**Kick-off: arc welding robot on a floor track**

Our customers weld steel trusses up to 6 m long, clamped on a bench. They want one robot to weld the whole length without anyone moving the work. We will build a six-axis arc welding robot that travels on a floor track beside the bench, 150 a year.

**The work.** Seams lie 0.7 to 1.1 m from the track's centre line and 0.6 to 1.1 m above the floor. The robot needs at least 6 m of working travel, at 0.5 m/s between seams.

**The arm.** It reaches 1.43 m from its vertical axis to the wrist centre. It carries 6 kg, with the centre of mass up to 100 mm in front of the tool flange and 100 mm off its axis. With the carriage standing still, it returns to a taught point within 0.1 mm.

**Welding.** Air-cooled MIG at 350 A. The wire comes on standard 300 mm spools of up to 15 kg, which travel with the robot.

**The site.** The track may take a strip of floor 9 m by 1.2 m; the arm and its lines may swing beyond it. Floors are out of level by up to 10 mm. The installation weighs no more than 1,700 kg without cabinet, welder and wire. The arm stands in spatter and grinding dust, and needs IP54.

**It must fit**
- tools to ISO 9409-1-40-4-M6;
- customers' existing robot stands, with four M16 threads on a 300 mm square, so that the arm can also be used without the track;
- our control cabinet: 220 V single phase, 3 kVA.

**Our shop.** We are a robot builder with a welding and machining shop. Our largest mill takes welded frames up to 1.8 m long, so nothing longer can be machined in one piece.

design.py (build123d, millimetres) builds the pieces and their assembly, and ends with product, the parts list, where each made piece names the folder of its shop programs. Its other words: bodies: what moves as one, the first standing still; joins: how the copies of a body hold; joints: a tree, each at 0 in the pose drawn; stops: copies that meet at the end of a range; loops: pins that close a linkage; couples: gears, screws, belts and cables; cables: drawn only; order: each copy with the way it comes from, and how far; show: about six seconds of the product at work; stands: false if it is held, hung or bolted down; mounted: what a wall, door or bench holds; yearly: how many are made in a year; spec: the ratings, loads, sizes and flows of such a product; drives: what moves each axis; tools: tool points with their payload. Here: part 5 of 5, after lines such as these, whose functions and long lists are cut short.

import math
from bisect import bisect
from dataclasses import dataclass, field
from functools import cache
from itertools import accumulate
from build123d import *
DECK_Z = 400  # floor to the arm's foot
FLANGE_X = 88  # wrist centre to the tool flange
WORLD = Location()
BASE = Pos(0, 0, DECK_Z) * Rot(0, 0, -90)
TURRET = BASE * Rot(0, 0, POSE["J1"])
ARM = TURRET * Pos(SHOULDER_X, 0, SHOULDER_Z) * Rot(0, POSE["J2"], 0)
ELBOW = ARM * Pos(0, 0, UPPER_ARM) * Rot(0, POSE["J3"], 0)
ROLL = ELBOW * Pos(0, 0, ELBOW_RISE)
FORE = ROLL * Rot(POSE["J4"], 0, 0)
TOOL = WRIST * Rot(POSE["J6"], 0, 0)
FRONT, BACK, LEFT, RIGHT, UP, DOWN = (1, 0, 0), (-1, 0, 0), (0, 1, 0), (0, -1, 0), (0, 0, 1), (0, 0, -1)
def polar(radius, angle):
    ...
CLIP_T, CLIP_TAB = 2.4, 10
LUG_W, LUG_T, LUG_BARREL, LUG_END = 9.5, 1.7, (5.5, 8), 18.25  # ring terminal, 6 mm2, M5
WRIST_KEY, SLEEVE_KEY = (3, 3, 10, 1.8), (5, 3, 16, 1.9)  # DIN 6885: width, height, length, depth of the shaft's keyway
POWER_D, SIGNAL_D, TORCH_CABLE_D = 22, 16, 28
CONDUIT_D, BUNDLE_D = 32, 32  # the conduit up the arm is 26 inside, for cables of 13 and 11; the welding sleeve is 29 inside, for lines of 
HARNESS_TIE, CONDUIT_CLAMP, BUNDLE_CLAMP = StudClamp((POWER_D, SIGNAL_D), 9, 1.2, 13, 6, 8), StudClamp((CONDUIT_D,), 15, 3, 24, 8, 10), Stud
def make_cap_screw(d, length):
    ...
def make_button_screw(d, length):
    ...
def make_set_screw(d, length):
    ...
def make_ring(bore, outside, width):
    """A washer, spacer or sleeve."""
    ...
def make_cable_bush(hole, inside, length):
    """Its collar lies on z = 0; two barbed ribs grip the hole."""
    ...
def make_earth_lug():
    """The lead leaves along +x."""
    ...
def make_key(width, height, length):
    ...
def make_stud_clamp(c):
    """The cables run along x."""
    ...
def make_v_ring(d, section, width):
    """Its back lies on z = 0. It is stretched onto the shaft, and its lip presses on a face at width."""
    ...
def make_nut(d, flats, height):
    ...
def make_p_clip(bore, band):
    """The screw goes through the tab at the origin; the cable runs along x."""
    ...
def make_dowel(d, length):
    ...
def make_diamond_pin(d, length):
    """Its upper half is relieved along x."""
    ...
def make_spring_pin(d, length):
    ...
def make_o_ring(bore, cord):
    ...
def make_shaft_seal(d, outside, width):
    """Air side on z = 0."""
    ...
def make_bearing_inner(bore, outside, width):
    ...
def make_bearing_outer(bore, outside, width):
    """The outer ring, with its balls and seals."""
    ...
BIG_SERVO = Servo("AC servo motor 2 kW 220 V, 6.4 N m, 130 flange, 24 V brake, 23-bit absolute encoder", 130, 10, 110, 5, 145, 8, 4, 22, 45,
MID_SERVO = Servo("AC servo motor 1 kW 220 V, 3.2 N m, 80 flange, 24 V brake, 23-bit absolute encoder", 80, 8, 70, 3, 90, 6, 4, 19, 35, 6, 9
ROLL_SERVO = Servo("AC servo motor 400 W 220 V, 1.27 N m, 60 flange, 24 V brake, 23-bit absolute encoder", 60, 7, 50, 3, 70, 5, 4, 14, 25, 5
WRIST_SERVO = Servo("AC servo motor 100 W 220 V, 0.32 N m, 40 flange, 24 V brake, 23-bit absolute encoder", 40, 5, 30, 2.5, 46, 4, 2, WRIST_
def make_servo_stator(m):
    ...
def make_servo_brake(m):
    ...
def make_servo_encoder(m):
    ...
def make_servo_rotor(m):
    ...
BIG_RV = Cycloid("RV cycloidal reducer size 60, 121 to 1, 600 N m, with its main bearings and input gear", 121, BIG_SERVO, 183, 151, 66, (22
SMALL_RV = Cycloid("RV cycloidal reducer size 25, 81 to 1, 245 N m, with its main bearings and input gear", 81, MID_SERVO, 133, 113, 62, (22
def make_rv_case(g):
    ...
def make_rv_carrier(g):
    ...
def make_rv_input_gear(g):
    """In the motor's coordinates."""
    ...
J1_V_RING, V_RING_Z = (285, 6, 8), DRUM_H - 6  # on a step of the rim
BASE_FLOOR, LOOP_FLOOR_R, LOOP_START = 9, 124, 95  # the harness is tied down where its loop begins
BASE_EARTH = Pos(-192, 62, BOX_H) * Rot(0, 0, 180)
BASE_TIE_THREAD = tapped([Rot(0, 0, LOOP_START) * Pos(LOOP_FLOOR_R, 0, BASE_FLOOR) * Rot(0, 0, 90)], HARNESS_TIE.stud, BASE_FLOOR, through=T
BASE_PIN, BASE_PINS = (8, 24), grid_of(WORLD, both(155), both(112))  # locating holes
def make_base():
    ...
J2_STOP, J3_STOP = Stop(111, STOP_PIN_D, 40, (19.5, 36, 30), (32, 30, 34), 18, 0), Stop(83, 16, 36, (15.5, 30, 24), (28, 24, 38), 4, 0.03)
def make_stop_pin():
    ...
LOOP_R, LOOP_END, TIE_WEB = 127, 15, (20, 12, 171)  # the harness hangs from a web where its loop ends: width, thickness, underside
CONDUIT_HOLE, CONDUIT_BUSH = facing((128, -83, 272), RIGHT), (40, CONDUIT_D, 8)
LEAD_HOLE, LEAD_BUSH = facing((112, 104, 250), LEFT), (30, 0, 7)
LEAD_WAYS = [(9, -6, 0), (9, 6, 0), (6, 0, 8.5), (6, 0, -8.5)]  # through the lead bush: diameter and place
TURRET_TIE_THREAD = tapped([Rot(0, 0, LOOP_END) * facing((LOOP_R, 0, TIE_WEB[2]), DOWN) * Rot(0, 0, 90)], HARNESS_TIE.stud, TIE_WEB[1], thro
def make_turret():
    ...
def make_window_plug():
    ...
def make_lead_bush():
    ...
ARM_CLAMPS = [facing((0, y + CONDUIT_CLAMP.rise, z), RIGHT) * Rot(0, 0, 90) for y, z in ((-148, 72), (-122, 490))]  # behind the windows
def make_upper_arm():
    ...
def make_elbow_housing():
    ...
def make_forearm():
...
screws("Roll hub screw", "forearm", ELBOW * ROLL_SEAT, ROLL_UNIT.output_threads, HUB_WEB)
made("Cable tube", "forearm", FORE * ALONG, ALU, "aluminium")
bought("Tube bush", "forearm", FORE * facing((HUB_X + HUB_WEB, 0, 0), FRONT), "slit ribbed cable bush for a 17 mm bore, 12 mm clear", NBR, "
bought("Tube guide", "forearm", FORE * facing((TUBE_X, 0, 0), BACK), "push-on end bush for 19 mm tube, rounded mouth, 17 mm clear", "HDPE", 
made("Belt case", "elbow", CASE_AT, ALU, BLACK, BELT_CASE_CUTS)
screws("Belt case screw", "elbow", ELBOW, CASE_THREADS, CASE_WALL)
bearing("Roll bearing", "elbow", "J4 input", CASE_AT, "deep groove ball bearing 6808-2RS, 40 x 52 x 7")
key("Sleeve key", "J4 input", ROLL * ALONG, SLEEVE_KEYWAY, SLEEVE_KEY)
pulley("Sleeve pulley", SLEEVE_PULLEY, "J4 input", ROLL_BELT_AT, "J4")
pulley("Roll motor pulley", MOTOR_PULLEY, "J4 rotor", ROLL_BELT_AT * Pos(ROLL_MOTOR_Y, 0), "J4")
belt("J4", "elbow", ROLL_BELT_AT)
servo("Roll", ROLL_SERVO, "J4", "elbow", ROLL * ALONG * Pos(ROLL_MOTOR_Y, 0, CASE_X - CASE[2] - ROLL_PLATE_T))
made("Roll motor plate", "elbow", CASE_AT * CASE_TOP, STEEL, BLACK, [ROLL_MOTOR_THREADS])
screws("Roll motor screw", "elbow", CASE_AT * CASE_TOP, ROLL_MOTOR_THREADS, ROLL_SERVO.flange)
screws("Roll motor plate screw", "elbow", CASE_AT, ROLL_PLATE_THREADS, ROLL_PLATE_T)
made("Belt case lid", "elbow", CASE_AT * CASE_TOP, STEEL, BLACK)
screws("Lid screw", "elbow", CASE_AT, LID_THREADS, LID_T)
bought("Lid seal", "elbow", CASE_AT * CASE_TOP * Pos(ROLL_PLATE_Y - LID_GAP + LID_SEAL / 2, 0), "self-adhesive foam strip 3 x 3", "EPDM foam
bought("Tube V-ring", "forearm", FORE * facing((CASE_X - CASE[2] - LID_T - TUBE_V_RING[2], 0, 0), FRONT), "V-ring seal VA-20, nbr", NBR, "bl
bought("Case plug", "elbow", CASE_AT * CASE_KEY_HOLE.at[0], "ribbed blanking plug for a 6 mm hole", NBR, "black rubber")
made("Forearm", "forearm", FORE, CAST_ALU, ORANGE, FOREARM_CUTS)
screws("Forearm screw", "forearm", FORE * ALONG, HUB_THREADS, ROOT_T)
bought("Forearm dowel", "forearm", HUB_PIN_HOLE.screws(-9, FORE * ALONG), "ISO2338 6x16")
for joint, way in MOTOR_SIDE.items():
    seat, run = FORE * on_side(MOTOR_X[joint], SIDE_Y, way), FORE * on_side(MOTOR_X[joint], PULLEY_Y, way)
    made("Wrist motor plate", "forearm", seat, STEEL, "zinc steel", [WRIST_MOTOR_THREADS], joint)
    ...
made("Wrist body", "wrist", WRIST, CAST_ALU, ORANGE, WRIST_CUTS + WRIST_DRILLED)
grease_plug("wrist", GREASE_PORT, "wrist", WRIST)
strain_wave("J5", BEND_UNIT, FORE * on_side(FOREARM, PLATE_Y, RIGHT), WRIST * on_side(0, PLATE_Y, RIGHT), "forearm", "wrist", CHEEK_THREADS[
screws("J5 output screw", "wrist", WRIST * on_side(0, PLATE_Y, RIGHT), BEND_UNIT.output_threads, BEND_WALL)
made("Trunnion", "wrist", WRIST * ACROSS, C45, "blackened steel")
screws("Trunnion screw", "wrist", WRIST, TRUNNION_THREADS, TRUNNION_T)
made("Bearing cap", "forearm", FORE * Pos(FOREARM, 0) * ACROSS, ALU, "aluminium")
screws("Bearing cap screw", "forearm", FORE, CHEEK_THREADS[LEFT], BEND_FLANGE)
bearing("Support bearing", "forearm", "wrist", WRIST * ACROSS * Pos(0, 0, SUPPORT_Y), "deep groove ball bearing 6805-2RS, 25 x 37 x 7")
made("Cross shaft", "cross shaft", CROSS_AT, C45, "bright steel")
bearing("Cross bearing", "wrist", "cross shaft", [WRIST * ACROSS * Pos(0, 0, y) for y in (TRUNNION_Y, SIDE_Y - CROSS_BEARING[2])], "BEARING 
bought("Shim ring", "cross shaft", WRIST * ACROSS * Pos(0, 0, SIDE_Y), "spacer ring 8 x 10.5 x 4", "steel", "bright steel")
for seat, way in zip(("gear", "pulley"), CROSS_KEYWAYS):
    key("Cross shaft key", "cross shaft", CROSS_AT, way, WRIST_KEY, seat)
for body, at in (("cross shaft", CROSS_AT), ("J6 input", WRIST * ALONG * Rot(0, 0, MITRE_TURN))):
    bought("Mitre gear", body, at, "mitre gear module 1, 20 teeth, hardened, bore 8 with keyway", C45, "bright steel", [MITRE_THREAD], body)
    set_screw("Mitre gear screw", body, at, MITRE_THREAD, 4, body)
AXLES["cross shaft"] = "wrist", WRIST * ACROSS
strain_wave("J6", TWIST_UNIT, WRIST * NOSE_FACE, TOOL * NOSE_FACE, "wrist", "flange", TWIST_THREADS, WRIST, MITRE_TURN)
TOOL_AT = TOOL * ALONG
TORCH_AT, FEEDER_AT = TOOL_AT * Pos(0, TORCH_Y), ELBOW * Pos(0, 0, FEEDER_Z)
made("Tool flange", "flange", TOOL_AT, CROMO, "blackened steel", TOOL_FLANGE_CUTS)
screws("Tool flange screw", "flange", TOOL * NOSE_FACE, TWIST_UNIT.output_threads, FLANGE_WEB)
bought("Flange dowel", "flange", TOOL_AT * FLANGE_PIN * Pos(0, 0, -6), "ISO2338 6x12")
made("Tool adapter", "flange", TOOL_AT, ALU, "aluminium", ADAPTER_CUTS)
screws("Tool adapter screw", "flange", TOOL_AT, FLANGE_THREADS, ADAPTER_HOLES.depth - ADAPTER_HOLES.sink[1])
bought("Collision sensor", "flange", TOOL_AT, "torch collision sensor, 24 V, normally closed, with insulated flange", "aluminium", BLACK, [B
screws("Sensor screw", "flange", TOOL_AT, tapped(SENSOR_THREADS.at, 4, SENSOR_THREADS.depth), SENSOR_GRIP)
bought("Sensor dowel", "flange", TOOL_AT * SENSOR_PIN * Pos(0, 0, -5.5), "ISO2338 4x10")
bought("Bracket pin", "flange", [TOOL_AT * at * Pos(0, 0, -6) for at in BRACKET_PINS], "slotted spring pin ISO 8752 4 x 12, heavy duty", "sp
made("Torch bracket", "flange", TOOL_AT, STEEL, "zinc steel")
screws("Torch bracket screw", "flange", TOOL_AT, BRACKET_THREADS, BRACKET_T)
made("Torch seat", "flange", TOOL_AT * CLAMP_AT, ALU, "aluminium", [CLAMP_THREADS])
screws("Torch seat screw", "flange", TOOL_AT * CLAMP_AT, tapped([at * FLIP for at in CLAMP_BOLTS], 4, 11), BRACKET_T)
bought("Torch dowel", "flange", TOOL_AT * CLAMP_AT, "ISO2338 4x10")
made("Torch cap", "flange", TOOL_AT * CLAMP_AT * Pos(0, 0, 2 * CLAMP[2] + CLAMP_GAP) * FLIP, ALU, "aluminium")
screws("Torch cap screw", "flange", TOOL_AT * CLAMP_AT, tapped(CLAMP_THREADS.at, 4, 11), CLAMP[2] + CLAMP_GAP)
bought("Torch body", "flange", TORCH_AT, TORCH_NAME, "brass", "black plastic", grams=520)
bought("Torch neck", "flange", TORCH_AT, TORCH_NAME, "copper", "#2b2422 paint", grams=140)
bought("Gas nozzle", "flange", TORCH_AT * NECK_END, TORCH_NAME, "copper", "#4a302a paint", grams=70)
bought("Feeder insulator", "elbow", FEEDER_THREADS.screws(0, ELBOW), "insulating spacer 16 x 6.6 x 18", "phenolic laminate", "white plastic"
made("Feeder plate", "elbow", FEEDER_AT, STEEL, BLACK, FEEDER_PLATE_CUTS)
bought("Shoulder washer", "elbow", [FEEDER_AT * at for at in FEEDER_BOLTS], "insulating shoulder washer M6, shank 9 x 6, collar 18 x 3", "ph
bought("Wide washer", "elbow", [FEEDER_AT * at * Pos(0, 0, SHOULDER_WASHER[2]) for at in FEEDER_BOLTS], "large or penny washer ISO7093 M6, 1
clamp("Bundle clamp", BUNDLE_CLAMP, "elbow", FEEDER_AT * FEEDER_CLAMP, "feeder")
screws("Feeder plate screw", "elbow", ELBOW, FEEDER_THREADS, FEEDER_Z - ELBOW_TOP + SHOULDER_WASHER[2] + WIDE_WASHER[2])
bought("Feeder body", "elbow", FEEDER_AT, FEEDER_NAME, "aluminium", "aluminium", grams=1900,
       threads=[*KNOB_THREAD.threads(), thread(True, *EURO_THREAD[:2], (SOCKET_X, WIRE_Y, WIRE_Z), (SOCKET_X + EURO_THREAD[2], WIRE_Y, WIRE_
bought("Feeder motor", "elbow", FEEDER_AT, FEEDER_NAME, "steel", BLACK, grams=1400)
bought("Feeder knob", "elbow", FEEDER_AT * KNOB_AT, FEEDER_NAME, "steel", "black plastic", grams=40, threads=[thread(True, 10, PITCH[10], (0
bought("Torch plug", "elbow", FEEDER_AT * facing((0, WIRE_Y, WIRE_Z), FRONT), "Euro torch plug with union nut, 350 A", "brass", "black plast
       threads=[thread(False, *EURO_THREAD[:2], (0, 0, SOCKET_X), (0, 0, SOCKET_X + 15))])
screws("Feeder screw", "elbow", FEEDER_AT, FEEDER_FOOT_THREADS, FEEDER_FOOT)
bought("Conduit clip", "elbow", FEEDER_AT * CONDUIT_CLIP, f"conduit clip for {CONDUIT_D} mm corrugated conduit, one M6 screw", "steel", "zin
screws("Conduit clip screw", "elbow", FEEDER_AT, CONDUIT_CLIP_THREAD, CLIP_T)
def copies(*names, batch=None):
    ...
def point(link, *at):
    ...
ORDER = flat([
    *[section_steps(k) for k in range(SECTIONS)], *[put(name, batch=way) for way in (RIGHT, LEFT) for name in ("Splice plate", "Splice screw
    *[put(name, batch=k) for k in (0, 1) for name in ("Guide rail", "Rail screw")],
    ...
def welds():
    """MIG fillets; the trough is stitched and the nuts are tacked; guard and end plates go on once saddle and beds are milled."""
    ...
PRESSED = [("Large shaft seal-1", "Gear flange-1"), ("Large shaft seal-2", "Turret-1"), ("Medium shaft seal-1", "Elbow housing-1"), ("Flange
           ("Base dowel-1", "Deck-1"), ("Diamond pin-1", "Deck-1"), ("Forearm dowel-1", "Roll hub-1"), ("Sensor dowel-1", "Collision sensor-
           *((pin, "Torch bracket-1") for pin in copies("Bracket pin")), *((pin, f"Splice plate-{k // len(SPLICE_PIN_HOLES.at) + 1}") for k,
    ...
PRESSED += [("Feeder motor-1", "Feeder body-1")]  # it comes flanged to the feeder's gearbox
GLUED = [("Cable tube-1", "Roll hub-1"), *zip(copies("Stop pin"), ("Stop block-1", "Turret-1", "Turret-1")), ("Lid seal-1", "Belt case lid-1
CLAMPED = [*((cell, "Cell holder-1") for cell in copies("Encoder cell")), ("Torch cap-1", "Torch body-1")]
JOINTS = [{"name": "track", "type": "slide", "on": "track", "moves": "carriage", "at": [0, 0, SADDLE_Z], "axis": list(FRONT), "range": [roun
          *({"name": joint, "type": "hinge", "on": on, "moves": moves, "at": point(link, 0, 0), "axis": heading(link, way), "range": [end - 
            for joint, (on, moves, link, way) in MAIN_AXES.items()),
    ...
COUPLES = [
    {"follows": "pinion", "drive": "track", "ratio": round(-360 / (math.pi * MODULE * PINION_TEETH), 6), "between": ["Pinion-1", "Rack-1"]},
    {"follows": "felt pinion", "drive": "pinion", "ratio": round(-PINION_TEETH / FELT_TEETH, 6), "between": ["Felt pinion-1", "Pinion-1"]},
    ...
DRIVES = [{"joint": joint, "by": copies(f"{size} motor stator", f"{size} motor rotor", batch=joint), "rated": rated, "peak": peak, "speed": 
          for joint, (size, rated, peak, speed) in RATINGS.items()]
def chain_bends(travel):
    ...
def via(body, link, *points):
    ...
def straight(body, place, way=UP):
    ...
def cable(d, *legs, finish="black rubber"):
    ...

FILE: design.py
def in_chain(name):
    """From the junction box along the duct, up through the trough's slot and through the chain's links. The thick lines lie on the inside of its loop; the thin ones pass under them."""
    _, y, z = LANES[name]
    gland, (slot_x, slope) = JUNCTION_BOX_AT * GLANDS[name], (160, 0.6) if z < 0 else (80, 0.8)
    return (straight("track", gland * Pos(0, 0, GLAND_L)) + straight("track", gland * Pos(0, 0, DUCT_RUN)) + straight("track", Pos(TRACK_MIDDLE + slot_x, y, TIE_TOP), (-1, 0, slope))
            + straight("track", Pos(TRACK_MIDDLE + slot_x / 3, y, CHAIN_Z - z), BACK) + straight("track", Pos(TRACK_MIDDLE, y, CHAIN_Z - z), BACK)
            + [stop for k, link in enumerate(LINKS, 1) for stop in straight(f"chain link {k}", link * Pos(CHAIN_PITCH / 2, y, z), FRONT)])


def from_chain(name, *legs, **more):
    """A line that is tied to the combs of both the chain's brackets, and runs on."""
    d, y, z = LANES[name]
    return cable(d, in_chain(name), straight("carriage", Pos(CHAIN_END_X, y, CHAIN_MOVING.Y + z), FRONT), *legs, **more)


def welding_line(name, y, z):
    """It enters the sleeve at y, z from its middle."""
    return cable(LANES[name][0], in_chain(name), straight("carriage", SLEEVE_START * Pos(0, y, z), FRONT))


def held(body, at, c, way=FRONT, k=0):
    """Through a stud clamp."""
    return straight(body, at * Pos(0, 0, c.heights[k]), way)


def plug(joint, socket, run):
    """The straight run into a motor's plug; a negative one comes from the flange's side."""
    body, at, way = AXLES[f"{joint} rotor"][0], MOTORS[joint] * socket, UP if run > 0 else DOWN
    return straight(body, at * Pos(0, 0, -run), way) + straight(body, at, way)


def wrist_lead(joint, k, *points):
    """It stays in the motors' room, out of reach of the belts."""
    return cable(4, via("forearm", FORE, *points), plug(joint, WRIST_SERVO.flat_plugs[k], -6))


def earth_lead(lug):
    """The straight run into a ring terminal."""
    return [stop for x in (LUG_END + 12, LUG_END) for stop in straight("track" if lug is TRACK_EARTH else "carriage", lug * Pos(x, 0, LUG_BARREL[0] / 2 + 0.1), BACK)]


def nipple(at, way):
    """The end of an oil line. way: along the nipple, or into it."""
    return straight("carriage", at * Pos(0, 0, OIL_NIPPLE[1]), way)


def cell_lead(side):
    """Its slack lies over the board, and lets the lid be held clear of the base."""
    return cable(3, straight("carriage", HOLDER_AT * Pos(HOLDER[0] / 2 - 2, side * 2, HOLDER[2])), via("carriage", BASE, *CELL_SLACK[side]), straight("carriage", TRAY_FLOOR * Pos(18, side * 5, 13), DOWN), finish="red rubber")


def spiral_wrap(line, body):
    """The guard that is wound round a cable, where one body carries it."""
    ends = [(Vector(at), Vector(way)) for owner, at, way in line["through"] if owner == body]
    core = Wire([Edge.make_bezier(a, a + u * (b - a).length / 3, b - v * (b - a).length / 3, b) for (a, u), (b, v) in zip(ends, ends[1:])])
    count, out, points = round(WRAP_STOPS * core.length / WRAP_PITCH), Vector(UP), []
    for k in range(count + 1):
        way = core.tangent_at(k / count)
        out = (out - way * out.dot(way)).normalized().rotate(Axis((0, 0, 0), way), 360 / WRAP_STOPS)
        points.append(core.position_at(k / count) + out * line["d"] / 2)
    return cable(WRAP_D, via(body, WORLD, *points), finish="black plastic")


def rolling_loop(k):
    """From its tie round the floor of the base, up in a U, and back to its tie under the turret; the signal cable lies inside the power cable.
    The U rolls half as far as J1 turns, so it takes up 79 of the upper run's 84 degrees."""
    bend = LOOP_Z - BASE_FLOOR - HARNESS_TIE.heights[k]
    floor = [(*polar(LOOP_FLOOR_R, a), LOOP_Z - bend) for a in range(LOOP_START - 25, LOOP_AT + 10, -25)]
    turn = [(*polar(LOOP_R, LOOP_AT - math.degrees(polar(bend, a)[0] / LOOP_R)), LOOP_Z + polar(bend, a)[1]) for a in range(-90, 91, 30)]
    back = [(*polar(LOOP_R, a), LOOP_Z + bend) for a in range(LOOP_AT + 20, -10, 20)]
    return (held("carriage", BASE * BASE_TIE_THREAD.at[0], HARNESS_TIE, BACK, k) + via("carriage", BASE, *floor, *turn[:4]) + via("turret", BASE, *turn[4:], *back)
            + held("turret", TURRET * TURRET_TIE_THREAD.at[0], HARNESS_TIE, BACK, k) + breakout(k))


def breakout(k, across=0, up=0):
    """Where the power cable or the signal cable parts into its leads."""
    return straight("turret", TURRET * Rot(0, 0, LOOP_END + 4) * Pos(LOOP_R + across, 0, TIE_WEB[2] - HARNESS_TIE.heights[k] + up), LEFT)


def lead_bush(k, x, y):
    """Up through the turret at x, y, and out through one of the bush's ways."""
    way, bend = TURRET * LEAD_HOLE * Pos(*LEAD_WAYS[k][1:]), 28
    return [stop for at in (TURRET * Pos(x, y, TIE_WEB[2] + 12), TURRET * Pos(x, y, way.position.Z - DECK_Z - bend), way * Pos(0, 0, -6), way * Pos(0, 0, 3)) for stop in straight("turret", at)]


DUCT_RUN = 210  # from the junction box to beyond the beam
SLEEVE_START = Pos(CHAIN_MOVING.X + 36, LANES["current"][1] + 14, CHAIN_MOVING.Y + 20) * Rot(0, -26, 28)
LOOP_Z, LOOP_AT = 90, -77
EARTH = "green rubber"
WRIST_BREAKOUT, CONDUIT_START = 225, TURRET * CONDUIT_HOLE * Pos(0, 0, -50)
ELBOW_BREAKOUT = FEEDER_AT * CONDUIT_CLIP * Pos(-30, -CONDUIT_D / 2 - CLIP_TAB, CONDUIT_D / 2 + CLIP_T)
FROM_CONDUIT = straight("elbow", ELBOW_BREAKOUT, BACK)
BASE_CLAMP_AT, POST_CLAMP_AT, FEEDER_CLAMP_AT = PLACES["Bundle clamp"]
CELL_SLACK = {1: [(-136, 51, 56), (-138, 24, 67), (-163, 17, 80), (-178, 37, 66)], -1: [(-148, 49, 61), (-160, 21, 65), (-188, 18, 70), (-185, 43, 64)]}
WRAP_D, WRAP_PITCH, WRAP_STOPS = 4, 24, 6
SLEEVE_END = FEEDER_CLAMP_AT * Pos(BUNDLE_CLAMP.band, 0, BUNDLE_CLAMP.rise)
IN_SLEEVE = {"current": (0, -4), "gas": (0, 9), "feeder": (-7.5, 6.5)}
TORCH_CABLE = cable(TORCH_CABLE_D, straight("elbow", FEEDER_AT * Pos(PLUG_END_X, WIRE_Y, WIRE_Z), FRONT), via("elbow", ROLL, (290, 48, 196), (400, 6, 190)),
                    via("forearm", FORE, (520, -28, 190), (650, -57, 190), (780, -72, 160), (868, -70, 98), (884, -54, 16), (800, -38, -52)), straight("flange", TORCH_AT * Pos(0, 0, TORCH_BODY[0])))
CABLES = [
    # supply, through the chain
    from_chain("power", via("carriage", WORLD, (-204, 24, 471), (-164, 76, 466), (-181, 215, 474), (-206, 377, 497), (-100, 446, 479)), straight("carriage", SOCKET_AT * Pos(0, 0, PLUG_BODY[2] + HOOD_H + HOOD_GLAND + 12), DOWN),
               straight("carriage", SOCKET_AT * Pos(0, 0, PLUG_BODY[2] + HOOD_H + HOOD_GLAND), DOWN)),
    from_chain("signal", via("carriage", WORLD, (-209, 46, 474), (-188, 73, 474), (-198, 221, 464), (-191, 372, 461), (-81, 464, 459), (34, 410, 462)), straight("carriage", SIGNAL_SOCKET_AT * Pos(0, 0, SIGNAL_REACH[2] + 25), DOWN),
               straight("carriage", SIGNAL_SOCKET_AT * Pos(0, 0, SIGNAL_REACH[2]), DOWN)),
    from_chain("track power", via("carriage", WORLD, (-211, -49, 490), (-204, -93, 571)), plug("track", MID_SERVO.power_plug, 45)),
    from_chain("track encoder", via("carriage", WORLD, (-218, -47, 512), (-228, -102, 585)), plug("track", MID_SERVO.encoder_plug, 40)),
    from_chain("switch", via("carriage", WORLD, (-230, 48, 489), (-226, 85, 478), (-240, 165, 390)), straight("carriage", PLACES["Overtravel switch"][0] * Pos(0, 0, SWITCH_L + 40), DOWN),
               straight("carriage", PLACES["Overtravel switch"][0] * Pos(0, 0, SWITCH_L), DOWN)),
    from_chain("earth", via("carriage", WORLD, (-217, 45, 486), (-204, 80, 484), (-196, 180, 484), (-130, 252, 492), (0, 268, 497), (45, 260, 501)), earth_lead(BASE * BASE_EARTH), finish=EARTH),
    cable(5, straight("track", JUNCTION_BOX_AT * BOND_GLAND * Pos(0, 0, GLAND_L)), earth_lead(TRACK_EARTH)[1:], finish=EARTH),

    # oil: stiff copper tubes, close under the saddle and over the rack
    cable(OIL_LINE, straight("carriage", OILER_AT * Pos(0, 0, SADDLE_Z - 3), DOWN), via("carriage", WORLD, (-208, 112, 203), (-152, 100, 218)), nipple(SADDLE_AT * DISTRIBUTOR_AT * OIL_ENDS[0], DOWN), finish="copper"),
    cable(OIL_LINE, nipple(SADDLE_AT * DISTRIBUTOR_AT * OIL_ENDS[1], UP), via("carriage", WORLD, (-144, -92, 210), (-184, -103, 160), (-232, -103, 150)), straight("carriage", FELT_PINION_AT * Pos(0, 0, -FELT_INLET)), finish="copper"),
    *(cable(OIL_LINE, nipple(SADDLE_AT * DISTRIBUTOR_AT * outlet, UP), nipple(block * BLOCK_NIPPLE, DOWN), finish="copper") for outlet, block in zip(OIL_OUTLETS, PLACES["Runner block"])),
    # base and turret
    cell_lead(1), cell_lead(-1),
    cable(5, straight("carriage", TRAY_FLOOR * Pos(-14, 0, 13)), via("carriage", TRAY_FLOOR, (-4, 0, 31), (11, 4, 34)), straight("carriage", SIGNAL_SOCKET_AT * Pos(0, 10, SIGNAL_REACH[0]))),
    cable(POWER_D, straight("carriage", SOCKET_AT * Pos(0, 0, -15), DOWN), via("carriage", BASE, (-165, -8, 62), (-134, 20, 56), (-98, 70, 41), (-60, 108, 27)), rolling_loop(0)),
    cable(SIGNAL_D, straight("carriage", SIGNAL_SOCKET_AT * Pos(0, -2, SIGNAL_REACH[0]), DOWN), via("carriage", BASE, (-140, 56, 69), (-96, 76, 62), (-59, 109, 48)), rolling_loop(1)),
    cable(9, breakout(0, -5, -3), lead_bush(0, 105, 69), via("turret", TURRET, (97, 169, 297), (73, 170, 370), (30, 120, 407)), plug("J1", BIG_SERVO.power_plug, 10)),
    cable(9, breakout(0, 5, -3), lead_bush(1, 116, 71), via("turret", TURRET, (112, 175, 295), (95, 218, 421), (138, 237, 505)), plug("J2", BIG_SERVO.power_plug, 8)),
    cable(6, breakout(1, -5), lead_bush(2, 100, 78), via("turret", TURRET, (126, 160, 266), (144, 234, 375)), plug("J2", BIG_SERVO.encoder_plug, 18)),
    cable(6, breakout(1, 5), lead_bush(3, 109, 79), via("turret", TURRET, (90, 157, 313), (59, 133, 379), (26, 72, 409)), plug("J1", BIG_SERVO.encoder_plug, 10)),
    cable(13, breakout(0, 0, 4), via("turret", TURRET, (116, 78, 198), (128, 64, 244), (131, 20, 270)), straight("turret", CONDUIT_START * Pos(0, -5))),
    cable(11, breakout(1), via("turret", TURRET, (96, 90, 169), (85, 76, 221), (100, 33, 258)), straight("turret", CONDUIT_START * Pos(0, 7))),
    # conduit through the upper arm: it passes both axes, and two clamps hold it clear of the windows
    cable(CONDUIT_D, straight("turret", CONDUIT_START), straight("turret", TURRET * CONDUIT_HOLE), via("turret", TURRET, (136, -151, 301)), via("upper arm", ARM, (-20, -178, -74), (-4, -169, -12)), held("upper arm", ARM * ARM_CLAMPS[0], CONDUIT_CLAMP),
          via("upper arm", ARM, (0, -137, 145), (0, -127, 220), (0, -124, 330), (0, -122, 412)), held("upper arm", ARM * ARM_CLAMPS[1], CONDUIT_CLAMP), via("upper arm", ARM, (0, -138, 555), (0, -154, 605), (10, -165, 660)),
          via("elbow", ELBOW, (46, -146, 120), (60, -90, 198)), straight("elbow", ELBOW_BREAKOUT * Pos(55, 0), BACK), FROM_CONDUIT),
    # elbow
    cable(8, FROM_CONDUIT, via("elbow", ELBOW, (-133, -57, 195), (-134, -32, 91), (-133, 67, 0), (-112, 218, -27)), plug("J3", MID_SERVO.power_plug, 8)),
    cable(6, FROM_CONDUIT, via("elbow", ELBOW, (-109, -66, 194), (-122, -45, 70), (-80, 70, -85), (-30, 170, -100), (-12, 235, -34)), plug("J3", MID_SERVO.encoder_plug, 6)),
    cable(7, FROM_CONDUIT, via("elbow", ELBOW, (-136, -17, 230), (-215, 8, 199), (-237, 57, 179)), plug("J4", ROLL_SERVO.power_plug, 22)),
    cable(6, FROM_CONDUIT, via("elbow", ELBOW, (-138, -29, 212), (-220, 4, 167), (-257, 52, 149)), plug("J4", ROLL_SERVO.encoder_plug, 16)),
    # Through the hollow J4 to the wrist's motors. Only the tube's front bush grips the bundle, so 680 of it share J4's 180 degrees: 265 a metre, in cable rated for 360
    cable(12, FROM_CONDUIT, via("elbow", ELBOW, (-188, -69, 272), (-241, -62, 257), (-272, -25, 184), (-231, -2, 138)), straight("elbow", ROLL * Pos(TUBE_X - 15, 0), FRONT),
          straight("forearm", FORE * Pos(HUB_X, 0), FRONT), straight("forearm", FORE * Pos(WRIST_BREAKOUT, 0), FRONT)),
    wrist_lead("J5", 0, (WRIST_BREAKOUT, -3, -2), (239, -20, -1), (262, -25, 0)), wrist_lead("J5", 1, (WRIST_BREAKOUT, 3, -2), (255, 14, 0)),
    wrist_lead("J6", 0, (WRIST_BREAKOUT, 2, 3), (270, 14, 24), (318, 24, 25), (342, 24, 8)), wrist_lead("J6", 1, (WRIST_BREAKOUT, -2, 3), (270, -4, 25), (318, -8, 25), (342, -16, 7)),
    # Welding set. Current, gas and feeder lead leave the chain in one stiff sleeve, which is clamped to base, sleeve post and feeder plate.
    # From base to post it is 1300 long, and J1's range takes 1210; from post to feeder 1550, and J2 and J3 take 1470. The slack stands behind the arm
    *(welding_line(name, *at) for name, at in IN_SLEEVE.items()),
    cable(BUNDLE_D, straight("carriage", SLEEVE_START, FRONT), via("carriage", BASE, (-44, -211, 120), (-98, -171, 125)), held("carriage", BASE_CLAMP_AT, BUNDLE_CLAMP),
          via("carriage", BASE, (-346, 52, 127), (-495, 148, 120), (-649, 89, 126), (-637, -89, 151)), via("turret", TURRET, (-452, -207, 159), (-354, -186, 140), (-252, -168, 151), (-195, -158, 200)),
          held("turret", POST_CLAMP_AT, BUNDLE_CLAMP, BACK),
          via("turret", TURRET, (-299, -88, 502), (-440, -49, 692), (-513, -50, 937)), via("elbow", ELBOW, (-550, -14, 28), (-353, 48, 191)),
          held("elbow", FEEDER_CLAMP_AT, BUNDLE_CLAMP), straight("elbow", SLEEVE_END, FRONT)),
    *(cable(LANES[name][0], *(straight("elbow", SLEEVE_END * Pos(x, *at), FRONT) for x in (0, FEEDER_X - DRIVE_L / 2 - FEEDER_CLAMP.position.X - BUNDLE_CLAMP.band))) for name, at in IN_SLEEVE.items()),
    # The wire runs from the spool on the turret through a conduit that is coupled at both ends. It is 1900 long, which lets J2 and J3 run their range with no bend under radius 150
    cable(WIRE_CONDUIT_D, straight("turret", INLET_AT * Pos(0, 0, INLET_L)), via("turret", TURRET, (-336, 154, 945), (-590, 95, 1028)), via("elbow", ELBOW, (-883, 35, 54), (-726, -8, 322), (-404, 43, 336)),
          straight("elbow", FEEDER_AT * Pos(FEEDER_X - DRIVE_L / 2 - 18, WIRE_Y, WIRE_Z), FRONT)),
    cable(6, straight("elbow", FEEDER_AT * Pos(FEEDER_X + DRIVE_L / 2, 88, 60), FRONT), via("elbow", FEEDER_AT, (84, 61, 71), (73, -10, 89), (35, -61, 69)), straight("elbow", FEEDER_AT * Pos(FEEDER_X, FEED_MOTOR_Y[0], FEED_MOTOR_Z + 6), LEFT), finish="red rubber"),
    TORCH_CABLE, spiral_wrap(TORCH_CABLE, "forearm"),
    cable(4, straight("flange", TOOL_AT * Pos(0, ADAPTER_D / 2 + 8, SENSOR_X + 14), LEFT), via("flange", TOOL_AT, (0, 54, SENSOR_X + 18)), straight("flange", TORCH_AT * Pos(0, -16, TORCH_BODY[0] + 6), (0, 0.4, 0.9)))]

STRIDE = 2 * CHAIN_PITCH
WELDING = {"J1": 22, "J2": 47, "J3": -10, "J4": 35, "J5": -42, "J6": -50}
DIAGONAL = {"J1": -12, "J2": 34, "J3": 10, "J4": -30, "J5": -48, "J6": 60}
LIFTED = {"J1": -40, "J2": 0, "J3": -10, "J4": 0, "J5": -135, "J6": 0}


def frame(strides, pose, seconds, share=1):
    return {"move": {"track": strides * STRIDE, **{joint: round(share * angle, 2) for joint, angle in pose.items()}, **chain_bends(strides * STRIDE)}, "seconds": seconds, "steady": True}


SHOW = [*(frame(-k, WELDING, 0.4, k / 4) for k in range(1, 5)), *(frame(k, {**WELDING, "J2": WELDING["J2"] - k % 2, "J3": WELDING["J3"] + 1.5 * (k % 2)}, 0.35) for k in range(-3, 4)),
        frame(3, DIAGONAL, 1), frame(3, LIFTED, 1), *(frame(k, LIFTED, 0.35, k / 3) for k in (2, 1, 0))]


if __name__ == "__main__":
    assembly = Compound(children=[
        *[at * make_sleeper() for at in PLACES["Sleeper"]],  # Sleeper
        *[at * make_levelling_screw() for at in PLACES["Levelling screw"]],  # Levelling screw
        *[at * make_nut(*JACK_NUT) for at in PLACES["Levelling nut"]],  # Levelling nut
        *[at * make_track_beam() for at in PLACES["Track beam"]],  # Track beam
        *[at * make_nut(*SPLICE_NUT) for at in PLACES["Splice nut"]],  # Splice nut
        *[at * make_cross_tie() for at in PLACES["Cross tie"]],  # Cross tie
        *[at * make_rail_bed() for at in PLACES["Rail bed"]],  # Rail bed
        *[at * make_chain_trough() for at in PLACES["Chain trough"]],  # Chain trough
        *[at * make_track_cover() for at in PLACES["Track cover"]],  # Track cover
        *[at * make_guide_rail() for at in PLACES["Guide rail"]],  # Guide rail
        *[at * make_cap_screw(*SCREWS["Rail screw"]) for at in PLACES["Rail screw"]],  # Rail screw
        *[at * make_glide_bar(*GLIDE_BARS["Short glide bar"]) for at in PLACES["Short glide bar"]],  # Short glide bar
        *[at * make_cap_screw(*SCREWS["Glide bar screw"]) for at in PLACES["Glide bar screw"]],  # Glide bar screw
        *[at * make_glide_bar(*GLIDE_BARS["Long glide bar"]) for at in PLACES["Long glide bar"]],  # Long glide bar
        *[at * make_end_plate() for at in PLACES["End plate"]],  # End plate
        *[at * make_buffer_plate() for at in PLACES["Buffer plate"]],  # Buffer plate
        *[at * make_cap_screw(*SCREWS["Buffer plate screw"]) for at in PLACES["Buffer plate screw"]],  # Buffer plate screw
        *[at * make_track_buffer() for at in PLACES["Track buffer"]],  # Track buffer
        *[at * make_cap_screw(*SCREWS["Buffer screw"]) for at in PLACES["Buffer screw"]],  # Buffer screw
        *[at * make_limit_cam() for at in PLACES["Limit cam"]],  # Limit cam
        *[at * make_cap_screw(*SCREWS["Limit cam screw"]) for at in PLACES["Limit cam screw"]],  # Limit cam screw
        *[at * make_splice_plate() for at in PLACES["Splice plate"]],  # Splice plate
        *[at * make_cap_screw(*SCREWS["Splice screw"]) for at in PLACES["Splice screw"]],  # Splice screw
        *[at * make_spring_pin(*SPLICE_PIN) for at in PLACES["Splice pin"]],  # Splice pin
        *[at * make_cover_stand() for at in PLACES["Cover stand"]],  # Cover stand
        *[at * make_cap_screw(*SCREWS["Cover stand screw"]) for at in PLACES["Cover stand screw"]],  # Cover stand screw
        *[at * make_rack() for at in PLACES["Rack"]],  # Rack
        *[at * make_cap_screw(*SCREWS["Rack screw"]) for at in PLACES["Rack screw"]],  # Rack screw
        *[at * make_button_screw(*SCREWS["Track cover screw"]) for at in PLACES["Track cover screw"]],  # Track cover screw
        *[at * make_chain_bracket(True) for at in PLACES["Fixed chain bracket"]],  # Fixed chain bracket
        *[at * make_chain_bracket(False) for at in PLACES["Moving chain bracket"]],  # Moving chain bracket
        *[at * make_chain_link() for at in PLACES["Chain link"]],  # Chain link
        *[at * make_cable_duct() for at in PLACES["Cable duct"]],  # Cable duct
        *[at * make_junction_box() for at in PLACES["Junction box"]],  # Junction box

        *[at * make_cap_screw(*SCREWS["Junction box screw"]) for at in PLACES["Junction box screw"]],  # Junction box screw
        *[at * make_nut(5, 8, 4.7) for at in PLACES["Trough nut"]],  # Trough nut
        *[at * make_cap_screw(*SCREWS["Chain screw"]) for at in PLACES["Chain screw"]],  # Chain screw
        *[at * make_earth_lug() for at in PLACES["Earth lug"]],  # Earth lug
        *[at * make_cap_screw(*SCREWS["Track earth screw"]) for at in PLACES["Track earth screw"]],  # Track earth screw
        *[at * make_runner_block() for at in PLACES["Runner block"]],  # Runner block
        *[at * make_saddle() for at in PLACES["Saddle"]],  # Saddle
        *[at * make_riser_wall() for at in PLACES["Riser wall"]],  # Riser wall
        *[at * make_deck() for at in PLACES["Deck"]],  # Deck
        *[at * make_chain_post() for at in PLACES["Chain post"]],  # Chain post
        *[at * make_cap_screw(*SCREWS["Chain post screw"]) for at in PLACES["Chain post screw"]],  # Chain post screw
        *[at * make_pinion_guard() for at in PLACES["Pinion guard"]],  # Pinion guard
        *[at * make_felt_axle() for at in PLACES["Felt pinion axle"]],  # Felt pinion axle
        *[at * make_felt_pinion() for at in PLACES["Felt pinion"]],  # Felt pinion
        *[at * make_oil_distributor() for at in PLACES["Oil distributor"]],  # Oil distributor
        *[at * make_cap_screw(*SCREWS["Oil distributor screw"]) for at in PLACES["Oil distributor screw"]],  # Oil distributor screw
        *[at * make_oiler() for at in PLACES["Oiler"]],  # Oiler
        *[at * make_cap_screw(*SCREWS["Block screw"]) for at in PLACES["Block screw"]],  # Block screw
        *[at * make_cap_screw(*SCREWS["Chain end screw"]) for at in PLACES["Chain end screw"]],  # Chain end screw
        *[at * make_gearbox_case() for at in PLACES["Track gearbox case"]],  # Track gearbox case
        *[at * make_gearbox_output() for at in PLACES["Track gearbox output"]],  # Track gearbox output
        *[at * make_gearbox_input() for at in PLACES["Track gearbox input"]],  # Track gearbox input
        *[at * make_servo_stator(MID_SERVO) for at in PLACES["Medium motor stator"]],  # Medium motor stator
        *[at * make_servo_brake(MID_SERVO) for at in PLACES["Medium motor brake"]],  # Medium motor brake
        *[at * make_servo_encoder(MID_SERVO) for at in PLACES["Medium motor encoder"]],  # Medium motor encoder
        *[at * make_servo_rotor(MID_SERVO) for at in PLACES["Medium motor rotor"]],  # Medium motor rotor
        *[at * make_cap_screw(*SCREWS["Gearbox screw"]) for at in PLACES["Gearbox screw"]],  # Gearbox screw
        *[at * make_cap_screw(*SCREWS["Medium motor screw"]) for at in PLACES["Medium motor screw"]],  # Medium motor screw
        *[at * make_pinion() for at in PLACES["Pinion"]],  # Pinion
        *[at * make_pinion_cap() for at in PLACES["Pinion cap"]],  # Pinion cap
        *[at * make_cap_screw(*SCREWS["Pinion screw"]) for at in PLACES["Pinion screw"]],  # Pinion screw
        *[at * make_limit_switch() for at in PLACES["Overtravel switch"]],  # Overtravel switch
        *[at * make_nut(12, 18, 6) for at in PLACES["Switch nut"]],  # Switch nut
        *[at * make_base() for at in PLACES["Base"]],  # Base
        *[at * make_dowel(*BASE_PIN) for at in PLACES["Base dowel"]],  # Base dowel
        *[at * make_diamond_pin(*BASE_PIN) for at in PLACES["Diamond pin"]],  # Diamond pin
        *[at * make_stop_block() for at in PLACES["Stop block"]],  # Stop block
        *[at * make_cap_screw(*SCREWS["Stop block screw"]) for at in PLACES["Stop block screw"]],  # Stop block screw
        *[at * make_stop_pin() for at in PLACES["Stop pin"]],  # Stop pin
        *[at * make_ring(*J1_SLEEVE) for at in PLACES["J1 stop sleeve"]],  # J1 stop sleeve
        *[at * make_v_ring(*J1_V_RING) for at in PLACES["J1 V-ring"]],  # J1 V-ring
        *[at * make_stud_clamp(HARNESS_TIE) for at in PLACES["Harness tie"]],  # Harness tie
        *[at * make_stud_clamp(BUNDLE_CLAMP) for at in PLACES["Bundle clamp"]],  # Bundle clamp
        *[at * make_ring(17, 30, 3) for at in PLACES["Base washer"]],  # Base washer
        *[at * make_cap_screw(*SCREWS["Base screw"]) for at in PLACES["Base screw"]],  # Base screw
        *[at * make_cap_screw(*SCREWS["Base earth screw"]) for at in PLACES["Base earth screw"]],  # Base earth screw
        *[at * make_connector_gasket() for at in PLACES["Connector gasket"]],  # Connector gasket
        *[at * make_connector_plate() for at in PLACES["Connector plate"]],  # Connector plate
        *[at * make_cap_screw(*SCREWS["Connector plate screw"]) for at in PLACES["Connector plate screw"]],  # Connector plate screw
        *[at * make_connector_socket() for at in PLACES["Connector socket"]],  # Connector socket
        *[at * make_connector_hood() for at in PLACES["Connector hood"]],  # Connector hood
        *[at * make_cap_screw(*SCREWS["Connector screw"]) for at in PLACES["Connector screw"]],  # Connector screw
        *[at * make_signal_socket() for at in PLACES["Signal socket"]],  # Signal socket
        *[at * make_signal_plug() for at in PLACES["Signal plug"]],  # Signal plug
        *[at * make_cap_screw(*SCREWS["Signal socket screw"]) for at in PLACES["Signal socket screw"]],  # Signal socket screw
        *[at * make_battery_tray() for at in PLACES["Battery tray"]],  # Battery tray
        *[at * make_cap_screw(*SCREWS["Battery tray screw"]) for at in PLACES["Battery tray screw"]],  # Battery tray screw
        *[at * make_ring(*BOARD_SPACER) for at in PLACES["Board spacer"]],  # Board spacer
        *[at * make_battery_board() for at in PLACES["Battery board"]],  # Battery board
        *[at * make_cap_screw(*SCREWS["Board screw"]) for at in PLACES["Board screw"]],  # Board screw
        *[at * make_battery_gasket() for at in PLACES["Battery gasket"]],  # Battery gasket
        *[at * make_battery_lid() for at in PLACES["Battery lid"]],  # Battery lid
        *[at * make_cap_screw(*SCREWS["Battery lid screw"]) for at in PLACES["Battery lid screw"]],  # Battery lid screw
        *[at * make_cell_holder() for at in PLACES["Cell holder"]],  # Cell holder
        *[at * make_cap_screw(*SCREWS["Cell holder screw"]) for at in PLACES["Cell holder screw"]],  # Cell holder screw
        *[at * make_cell() for at in PLACES["Encoder cell"]],  # Encoder cell
        *[at * make_turret() for at in PLACES["Turret"]],  # Turret
        *[at * make_lead_bush() for at in PLACES["Lead bush"]],  # Lead bush
        *[at * make_cable_bush(*CONDUIT_BUSH) for at in PLACES["Conduit bush"]],  # Conduit bush
        *[at * make_window_plug() for at in PLACES["Window plug"]],  # Window plug
        *[at * make_gear_flange() for at in PLACES["Gear flange"]],  # Gear flange
        *[at * make_cap_screw(*SCREWS["Collar screw"]) for at in PLACES["Collar screw"]],  # Collar screw
        *[at * make_upper_arm() for at in PLACES["Upper arm"]],  # Upper arm
        *[at * make_stud_clamp(CONDUIT_CLAMP) for at in PLACES["Conduit clamp"]],  # Conduit clamp
        *[at * make_elbow_housing() for at in PLACES["Elbow housing"]],  # Elbow housing
        *[at * make_rv_case(BIG_RV) for at in PLACES["Large reducer case"]],  # Large reducer case
        *[at * make_rv_carrier(BIG_RV) for at in PLACES["Large reducer carrier"]],  # Large reducer carrier
        *[at * make_rv_input_gear(BIG_RV) for at in PLACES["Large reducer input gear"]],  # Large reducer input gear
        *[at * make_o_ring(*BIG_RV.case_ring) for at in PLACES["Large case O-ring"]],  # Large case O-ring
        *[at * make_o_ring(*BIG_RV.output_ring) for at in PLACES["Large output O-ring"]],  # Large output O-ring
        *[at * make_shaft_seal(*BIG_RV.seal) for at in PLACES["Large shaft seal"]],  # Large shaft seal
        *[at * make_set_screw(8, 8) for at in PLACES["Grease plug"]],  # Grease plug
        *[at * make_servo_stator(BIG_SERVO) for at in PLACES["Large motor stator"]],  # Large motor stator
        *[at * make_servo_brake(BIG_SERVO) for at in PLACES["Large motor brake"]],  # Large motor brake
        *[at * make_servo_encoder(BIG_SERVO) for at in PLACES["Large motor encoder"]],  # Large motor encoder
        *[at * make_servo_rotor(BIG_SERVO) for at in PLACES["Large motor rotor"]],  # Large motor rotor
        *[at * make_cap_screw(*SCREWS["Large input gear screw"]) for at in PLACES["Large input gear screw"]],  # Large input gear screw
        *[at * make_cap_screw(*SCREWS["Large case screw"]) for at in PLACES["Large case screw"]],  # Large case screw
        *[at * make_cap_screw(*SCREWS["Large output screw"]) for at in PLACES["Large output screw"]],  # Large output screw
        *[at * make_cap_screw(*SCREWS["Large motor screw"]) for at in PLACES["Large motor screw"]],  # Large motor screw
        *[at * make_rv_case(SMALL_RV) for at in PLACES["Medium reducer case"]],  # Medium reducer case
        *[at * make_rv_carrier(SMALL_RV) for at in PLACES["Medium reducer carrier"]],  # Medium reducer carrier
        *[at * make_rv_input_gear(SMALL_RV) for at in PLACES["Medium reducer input gear"]],  # Medium reducer input gear
        *[at * make_o_ring(*SMALL_RV.case_ring) for at in PLACES["Medium case O-ring"]],  # Medium case O-ring
        *[at * make_o_ring(*SMALL_RV.output_ring) for at in PLACES["Medium output O-ring"]],  # Medium output O-ring
        *[at * make_shaft_seal(*SMALL_RV.seal) for at in PLACES["Medium shaft seal"]],  # Medium shaft seal
        *[at * make_cap_screw(*SCREWS["Medium input gear screw"]) for at in PLACES["Medium input gear screw"]],  # Medium input gear screw
        *[at * make_cap_screw(*SCREWS["Medium case screw"]) for at in PLACES["Medium case screw"]],  # Medium case screw
        *[at * make_cap_screw(*SCREWS["Medium output screw"]) for at in PLACES["Medium output screw"]],  # Medium output screw
        *[at * make_stop_dog() for at in PLACES["Stop dog"]],  # Stop dog
        *[at * make_cap_screw(*SCREWS["Stop dog screw"]) for at in PLACES["Stop dog screw"]],  # Stop dog screw
        *[at * make_ring(*J2_STOP.sleeve) for at in PLACES["J2 stop sleeve"]],  # J2 stop sleeve
        *[at * make_dowel(J3_STOP.pin, J3_STOP.pin_l) for at in PLACES["J3 stop pin"]],  # J3 stop pin
        *[at * make_ring(*J3_STOP.sleeve) for at in PLACES["J3 stop sleeve"]],  # J3 stop sleeve
        *[at * make_wire_post() for at in PLACES["Wire post"]],  # Wire post
        *[at * make_cap_screw(*SCREWS["Wire post screw"]) for at in PLACES["Wire post screw"]],  # Wire post screw
        *[at * make_spool_spindle() for at in PLACES["Spool spindle"]],  # Spool spindle
        *[at * make_spool_hub() for at in PLACES["Spool hub"]],  # Spool hub
        *[at * make_wire_guide() for at in PLACES["Wire guide"]],  # Wire guide
        *[at * make_set_screw(*SCREWS["Wire guide screw"]) for at in PLACES["Wire guide screw"]],  # Wire guide screw
        *[at * make_wire_inlet() for at in PLACES["Wire inlet"]],  # Wire inlet
        *[at * make_nut(12, 18, 6) for at in PLACES["Wire inlet nut"]],  # Wire inlet nut
        *[at * make_sleeve_post() for at in PLACES["Sleeve post"]],  # Sleeve post
        *[at * make_wave_housing(ROLL_UNIT) for at in PLACES["J4 reducer housing"]],  # J4 reducer housing
        *[at * make_wave_output(ROLL_UNIT) for at in PLACES["J4 reducer output"]],  # J4 reducer output
        *[at * make_wave_input(ROLL_UNIT) for at in PLACES["J4 reducer input"]],  # J4 reducer input
        *[at * make_cap_screw(*SCREWS["J4 reducer screw"]) for at in PLACES["J4 reducer screw"]],  # J4 reducer screw
        *[at * make_roll_sleeve() for at in PLACES["Roll sleeve"]],  # Roll sleeve
        *[at * make_cap_screw(*SCREWS["Roll sleeve screw"]) for at in PLACES["Roll sleeve screw"]],  # Roll sleeve screw
        *[at * make_roll_hub() for at in PLACES["Roll hub"]],  # Roll hub
        *[at * make_cap_screw(*SCREWS["Roll hub screw"]) for at in PLACES["Roll hub screw"]],  # Roll hub screw
        *[at * make_cable_tube() for at in PLACES["Cable tube"]],  # Cable tube
        *[at * make_cable_bush(*TUBE_BUSH) for at in PLACES["Tube bush"]],  # Tube bush
        *[at * make_tube_guide() for at in PLACES["Tube guide"]],  # Tube guide
        *[at * make_belt_case() for at in PLACES["Belt case"]],  # Belt case
        *[at * make_cap_screw(*SCREWS["Belt case screw"]) for at in PLACES["Belt case screw"]],  # Belt case screw
        *[at * make_bearing_outer(*ROLL_BEARING) for at in PLACES["Roll bearing outer ring"]],  # Roll bearing outer ring
        *[at * make_bearing_inner(*ROLL_BEARING) for at in PLACES["Roll bearing inner ring"]],  # Roll bearing inner ring
        *[at * make_key(*SLEEVE_KEY[:3]) for at in PLACES["Sleeve key"]],  # Sleeve key
        *[at * make_pulley(SLEEVE_PULLEY) for at in PLACES["Sleeve pulley"]],  # Sleeve pulley
        *[at * make_set_screw(*SCREWS["Sleeve pulley screw"]) for at in PLACES["Sleeve pulley screw"]],  # Sleeve pulley screw
        *[at * make_pulley(MOTOR_PULLEY) for at in PLACES["Roll motor pulley"]],  # Roll motor pulley
        *[at * make_set_screw(*SCREWS["Roll motor pulley screw"]) for at in PLACES["Roll motor pulley screw"]],  # Roll motor pulley screw
        *[at * make_belt(BELTS["J4"]) for at in PLACES["J4 belt"]],  # J4 belt
        *[at * make_servo_stator(ROLL_SERVO) for at in PLACES["Roll motor stator"]],  # Roll motor stator
        *[at * make_servo_brake(ROLL_SERVO) for at in PLACES["Roll motor brake"]],  # Roll motor brake
        *[at * make_servo_encoder(ROLL_SERVO) for at in PLACES["Roll motor encoder"]],  # Roll motor encoder
        *[at * make_servo_rotor(ROLL_SERVO) for at in PLACES["Roll motor rotor"]],  # Roll motor rotor
        *[at * make_roll_motor_plate() for at in PLACES["Roll motor plate"]],  # Roll motor plate
        *[at * make_cap_screw(*SCREWS["Roll motor screw"]) for at in PLACES["Roll motor screw"]],  # Roll motor screw
        *[at * make_cap_screw(*SCREWS["Roll motor plate screw"]) for at in PLACES["Roll motor plate screw"]],  # Roll motor plate screw
        *[at * make_belt_case_lid() for at in PLACES["Belt case lid"]],  # Belt case lid
        *[at * make_cap_screw(*SCREWS["Lid screw"]) for at in PLACES["Lid screw"]],  # Lid screw
        *[at * make_lid_seal() for at in PLACES["Lid seal"]],  # Lid seal
        *[at * make_v_ring(*TUBE_V_RING) for at in PLACES["Tube V-ring"]],  # Tube V-ring
        *[at * make_cable_bush(*CASE_PLUG) for at in PLACES["Case plug"]],  # Case plug
        *[at * make_forearm() for at in PLACES["Forearm"]],  # Forearm
        *[at * make_cap_screw(*SCREWS["Forearm screw"]) for at in PLACES["Forearm screw"]],  # Forearm screw
        *[at * make_dowel(6, 16) for at in PLACES["Forearm dowel"]],  # Forearm dowel
        *[at * make_wrist_motor_plate() for at in PLACES["Wrist motor plate"]],  # Wrist motor plate
        *[at * make_servo_stator(WRIST_SERVO) for at in PLACES["Wrist motor stator"]],  # Wrist motor stator
        *[at * make_servo_brake(WRIST_SERVO) for at in PLACES["Wrist motor brake"]],  # Wrist motor brake

        *[at * make_servo_encoder(WRIST_SERVO) for at in PLACES["Wrist motor encoder"]],  # Wrist motor encoder
        *[at * make_servo_rotor(WRIST_SERVO) for at in PLACES["Wrist motor rotor"]],  # Wrist motor rotor
        *[at * make_cap_screw(*SCREWS["Wrist motor screw"]) for at in PLACES["Wrist motor screw"]],  # Wrist motor screw
        *[at * make_cap_screw(*SCREWS["Wrist motor plate screw"]) for at in PLACES["Wrist motor plate screw"]],  # Wrist motor plate screw
        *[at * make_pulley(SMALL_PULLEY) for at in PLACES["Wrist pulley"]],  # Wrist pulley
        *[at * make_set_screw(*SCREWS["Wrist pulley screw"]) for at in PLACES["Wrist pulley screw"]],  # Wrist pulley screw
        *[at * make_belt(BELTS["J5"]) for at in PLACES["J5 belt"]],  # J5 belt
        *[at * make_cover_gasket() for at in PLACES["Cover gasket"]],  # Cover gasket
        *[at * make_side_cover() for at in PLACES["Side cover"]],  # Side cover
        *[at * make_cap_screw(*SCREWS["Side cover screw"]) for at in PLACES["Side cover screw"]],  # Side cover screw
        *[at * make_belt(BELTS["J6"]) for at in PLACES["J6 belt"]],  # J6 belt
        *[at * make_wrist_body() for at in PLACES["Wrist body"]],  # Wrist body
        *[at * make_wave_housing(BEND_UNIT) for at in PLACES["J5 reducer housing"]],  # J5 reducer housing
        *[at * make_wave_output(BEND_UNIT) for at in PLACES["J5 reducer output"]],  # J5 reducer output
        *[at * make_wave_input(BEND_UNIT) for at in PLACES["J5 reducer input"]],  # J5 reducer input
        *[at * make_cap_screw(*SCREWS["J5 reducer screw"]) for at in PLACES["J5 reducer screw"]],  # J5 reducer screw
        *[at * make_cap_screw(*SCREWS["J5 output screw"]) for at in PLACES["J5 output screw"]],  # J5 output screw
        *[at * make_trunnion() for at in PLACES["Trunnion"]],  # Trunnion
        *[at * make_cap_screw(*SCREWS["Trunnion screw"]) for at in PLACES["Trunnion screw"]],  # Trunnion screw
        *[at * make_bearing_cap() for at in PLACES["Bearing cap"]],  # Bearing cap
        *[at * make_cap_screw(*SCREWS["Bearing cap screw"]) for at in PLACES["Bearing cap screw"]],  # Bearing cap screw
        *[at * make_bearing_outer(*SUPPORT_BEARING) for at in PLACES["Support bearing outer ring"]],  # Support bearing outer ring
        *[at * make_bearing_inner(*SUPPORT_BEARING) for at in PLACES["Support bearing inner ring"]],  # Support bearing inner ring
        *[at * make_cross_shaft() for at in PLACES["Cross shaft"]],  # Cross shaft
        *[at * make_bearing_outer(*CROSS_BEARING) for at in PLACES["Cross bearing outer ring"]],  # Cross bearing outer ring
        *[at * make_bearing_inner(*CROSS_BEARING) for at in PLACES["Cross bearing inner ring"]],  # Cross bearing inner ring
        *[at * make_ring(*SHIM) for at in PLACES["Shim ring"]],  # Shim ring
        *[at * make_key(*WRIST_KEY[:3]) for at in PLACES["Cross shaft key"]],  # Cross shaft key
        *[at * make_mitre_gear() for at in PLACES["Mitre gear"]],  # Mitre gear
        *[at * make_set_screw(*SCREWS["Mitre gear screw"]) for at in PLACES["Mitre gear screw"]],  # Mitre gear screw
        *[at * make_wave_housing(TWIST_UNIT) for at in PLACES["J6 reducer housing"]],  # J6 reducer housing
        *[at * make_wave_output(TWIST_UNIT) for at in PLACES["J6 reducer output"]],  # J6 reducer output
        *[at * make_wave_input(TWIST_UNIT) for at in PLACES["J6 reducer input"]],  # J6 reducer input
        *[at * make_cap_screw(*SCREWS["J6 reducer screw"]) for at in PLACES["J6 reducer screw"]],  # J6 reducer screw
        *[at * make_tool_flange() for at in PLACES["Tool flange"]],  # Tool flange
        *[at * make_cap_screw(*SCREWS["Tool flange screw"]) for at in PLACES["Tool flange screw"]],  # Tool flange screw
        *[at * make_dowel(6, 12) for at in PLACES["Flange dowel"]],  # Flange dowel
        *[at * make_tool_adapter() for at in PLACES["Tool adapter"]],  # Tool adapter
        *[at * make_cap_screw(*SCREWS["Tool adapter screw"]) for at in PLACES["Tool adapter screw"]],  # Tool adapter screw
        *[at * make_collision_sensor() for at in PLACES["Collision sensor"]],  # Collision sensor
        *[at * make_cap_screw(*SCREWS["Sensor screw"]) for at in PLACES["Sensor screw"]],  # Sensor screw
        *[at * make_dowel(TORCH_PIN, 10) for at in PLACES["Sensor dowel"]],  # Sensor dowel
        *[at * make_spring_pin(TORCH_PIN, 12) for at in PLACES["Bracket pin"]],  # Bracket pin
        *[at * make_torch_bracket() for at in PLACES["Torch bracket"]],  # Torch bracket
        *[at * make_cap_screw(*SCREWS["Torch bracket screw"]) for at in PLACES["Torch bracket screw"]],  # Torch bracket screw
        *[at * make_torch_seat() for at in PLACES["Torch seat"]],  # Torch seat
        *[at * make_cap_screw(*SCREWS["Torch seat screw"]) for at in PLACES["Torch seat screw"]],  # Torch seat screw
        *[at * make_dowel(TORCH_PIN, 10) for at in PLACES["Torch dowel"]],  # Torch dowel
        *[at * make_torch_cap() for at in PLACES["Torch cap"]],  # Torch cap
        *[at * make_cap_screw(*SCREWS["Torch cap screw"]) for at in PLACES["Torch cap screw"]],  # Torch cap screw
        *[at * make_torch_body() for at in PLACES["Torch body"]],  # Torch body
        *[at * make_torch_neck() for at in PLACES["Torch neck"]],  # Torch neck
        *[at * make_gas_nozzle() for at in PLACES["Gas nozzle"]],  # Gas nozzle
        *[at * make_ring(*INSULATOR) for at in PLACES["Feeder insulator"]],  # Feeder insulator
        *[at * make_feeder_plate() for at in PLACES["Feeder plate"]],  # Feeder plate
        *[at * make_shoulder_washer() for at in PLACES["Shoulder washer"]],  # Shoulder washer
        *[at * make_ring(*WIDE_WASHER) for at in PLACES["Wide washer"]],  # Wide washer
        *[at * make_cap_screw(*SCREWS["Feeder plate screw"]) for at in PLACES["Feeder plate screw"]],  # Feeder plate screw
        *[at * make_feeder_body() for at in PLACES["Feeder body"]],  # Feeder body
        *[at * make_feeder_motor() for at in PLACES["Feeder motor"]],  # Feeder motor
        *[at * make_feeder_knob() for at in PLACES["Feeder knob"]],  # Feeder knob
        *[at * make_torch_plug() for at in PLACES["Torch plug"]],  # Torch plug
        *[at * make_cap_screw(*SCREWS["Feeder screw"]) for at in PLACES["Feeder screw"]],  # Feeder screw
        *[at * make_p_clip(CONDUIT_D, 15) for at in PLACES["Conduit clip"]],  # Conduit clip
        *[at * make_cap_screw(*SCREWS["Conduit clip screw"]) for at in PLACES["Conduit clip screw"]],  # Conduit clip screw
    ])

product = {
    "name": "Six-axis arc welding robot on a floor track",
    "yearly": 150,
    "pieces": PIECES,
    "bodies": BODIES,
    "joins": [[*two, how] for how, pairs in (("weld", welds()), ("press", PRESSED), ("glue", GLUED), ("clamp", CLAMPED)) for two in pairs],
    "joints": JOINTS,  # the ranges are those of the bare arm; the controller keeps torch and torch cable clear of the arm and the track, and the forearm clear of the spool
    "stops": [{"joint": "track", "at": round(end, 2), "between": ["Saddle-1", buffer]} for end, buffer in zip(TRAVEL, ("Track buffer-3", "Track buffer-1"))],
    "couples": COUPLES,
    "loops": [{"between": [f"chain link {CHAIN_LINKS}", "carriage"], "at": [CHAIN_MOVING.X, 0, CHAIN_MOVING.Y], "axis": list(LEFT)}],
    "drives": DRIVES,
    "tools": [{"on": "Tool flange-1", "at": point(TOOL, FLANGE_X, 0), "payload_kg": 6}],
    # Electrics. Cabinet and welder stand apart, behind the track's middle, and plug into the junction box. The cabinet holds the fuses and the stop circuit, which cuts the drives' supply, the brakes' 24 V, arc and wire.
    # 220 V drives, 3 kVA: track and J3 1 kW (5 A, 15 A peak), J1 and J2 2 kW (10 A, 30 A peak), J4 400 W (2.8 A, 8.4 A peak), J5 and J6 100 W (1.1 A, 3.3 A peak); one servo channel each.
    # In the base's heavy connector J1 and J2 have 40 A contacts, J3 and J4 16 A, and J5, J6 and the brakes 10 A; its frame carries the earth.
    # 24 V, 5 A: seven brakes on the channels' brake outputs, in the motors' power leads; overtravel switch (5 mm lead) and collision sensor (4 mm lead, then the torch cable) on safety inputs.
    # 5 V, 1.4 A: seven absolute encoders on their own leads; with the power off, the two 3.6 V cells keep the arm's six counts, each through its fuse and diode on the battery board.
    # The track's encoder has its cell in the cabinet. Earth: a core in each motor's lead, and 6 mm2 leads from the junction box to the screws on track and base.
    # Track motor: 10 and 7 mm leads through the chain. Arm: a 22 mm power cable and a screened 16 mm signal cable, each with its own connector, through the chain and round J1;
    # leads to J1 and J2, conduit up the arm, leads to J3 and J4, 12 mm bundle through the hollow J4, leads to J5 and J6.
    # Welder: 350 A in the 18 mm lead (95 mm2), gas in the 8 mm hose, and 42 V, 3.5 A for feeder and gas valve in the 6 mm lead, through the chain to the insulated feeder.
    # The feeder draws the wire from the turret's spool; current, gas and wire go on through the torch cable, and the return is clamped to the work.
    "cables": CABLES,
    "order": ORDER,
    "stands": False,
    "mounted": copies("Sleeper"),  # set level on their screws and anchored inside a fenced cell; anchors and fence are the site's
    "show": SHOW,
    "spec": {"grams": 1490000, "volts": 220, "watts": 3000, "ip": 54, "mates": [["Tool flange-1", "PCD 40"], ["Base-1", "holes 300"]]},
}
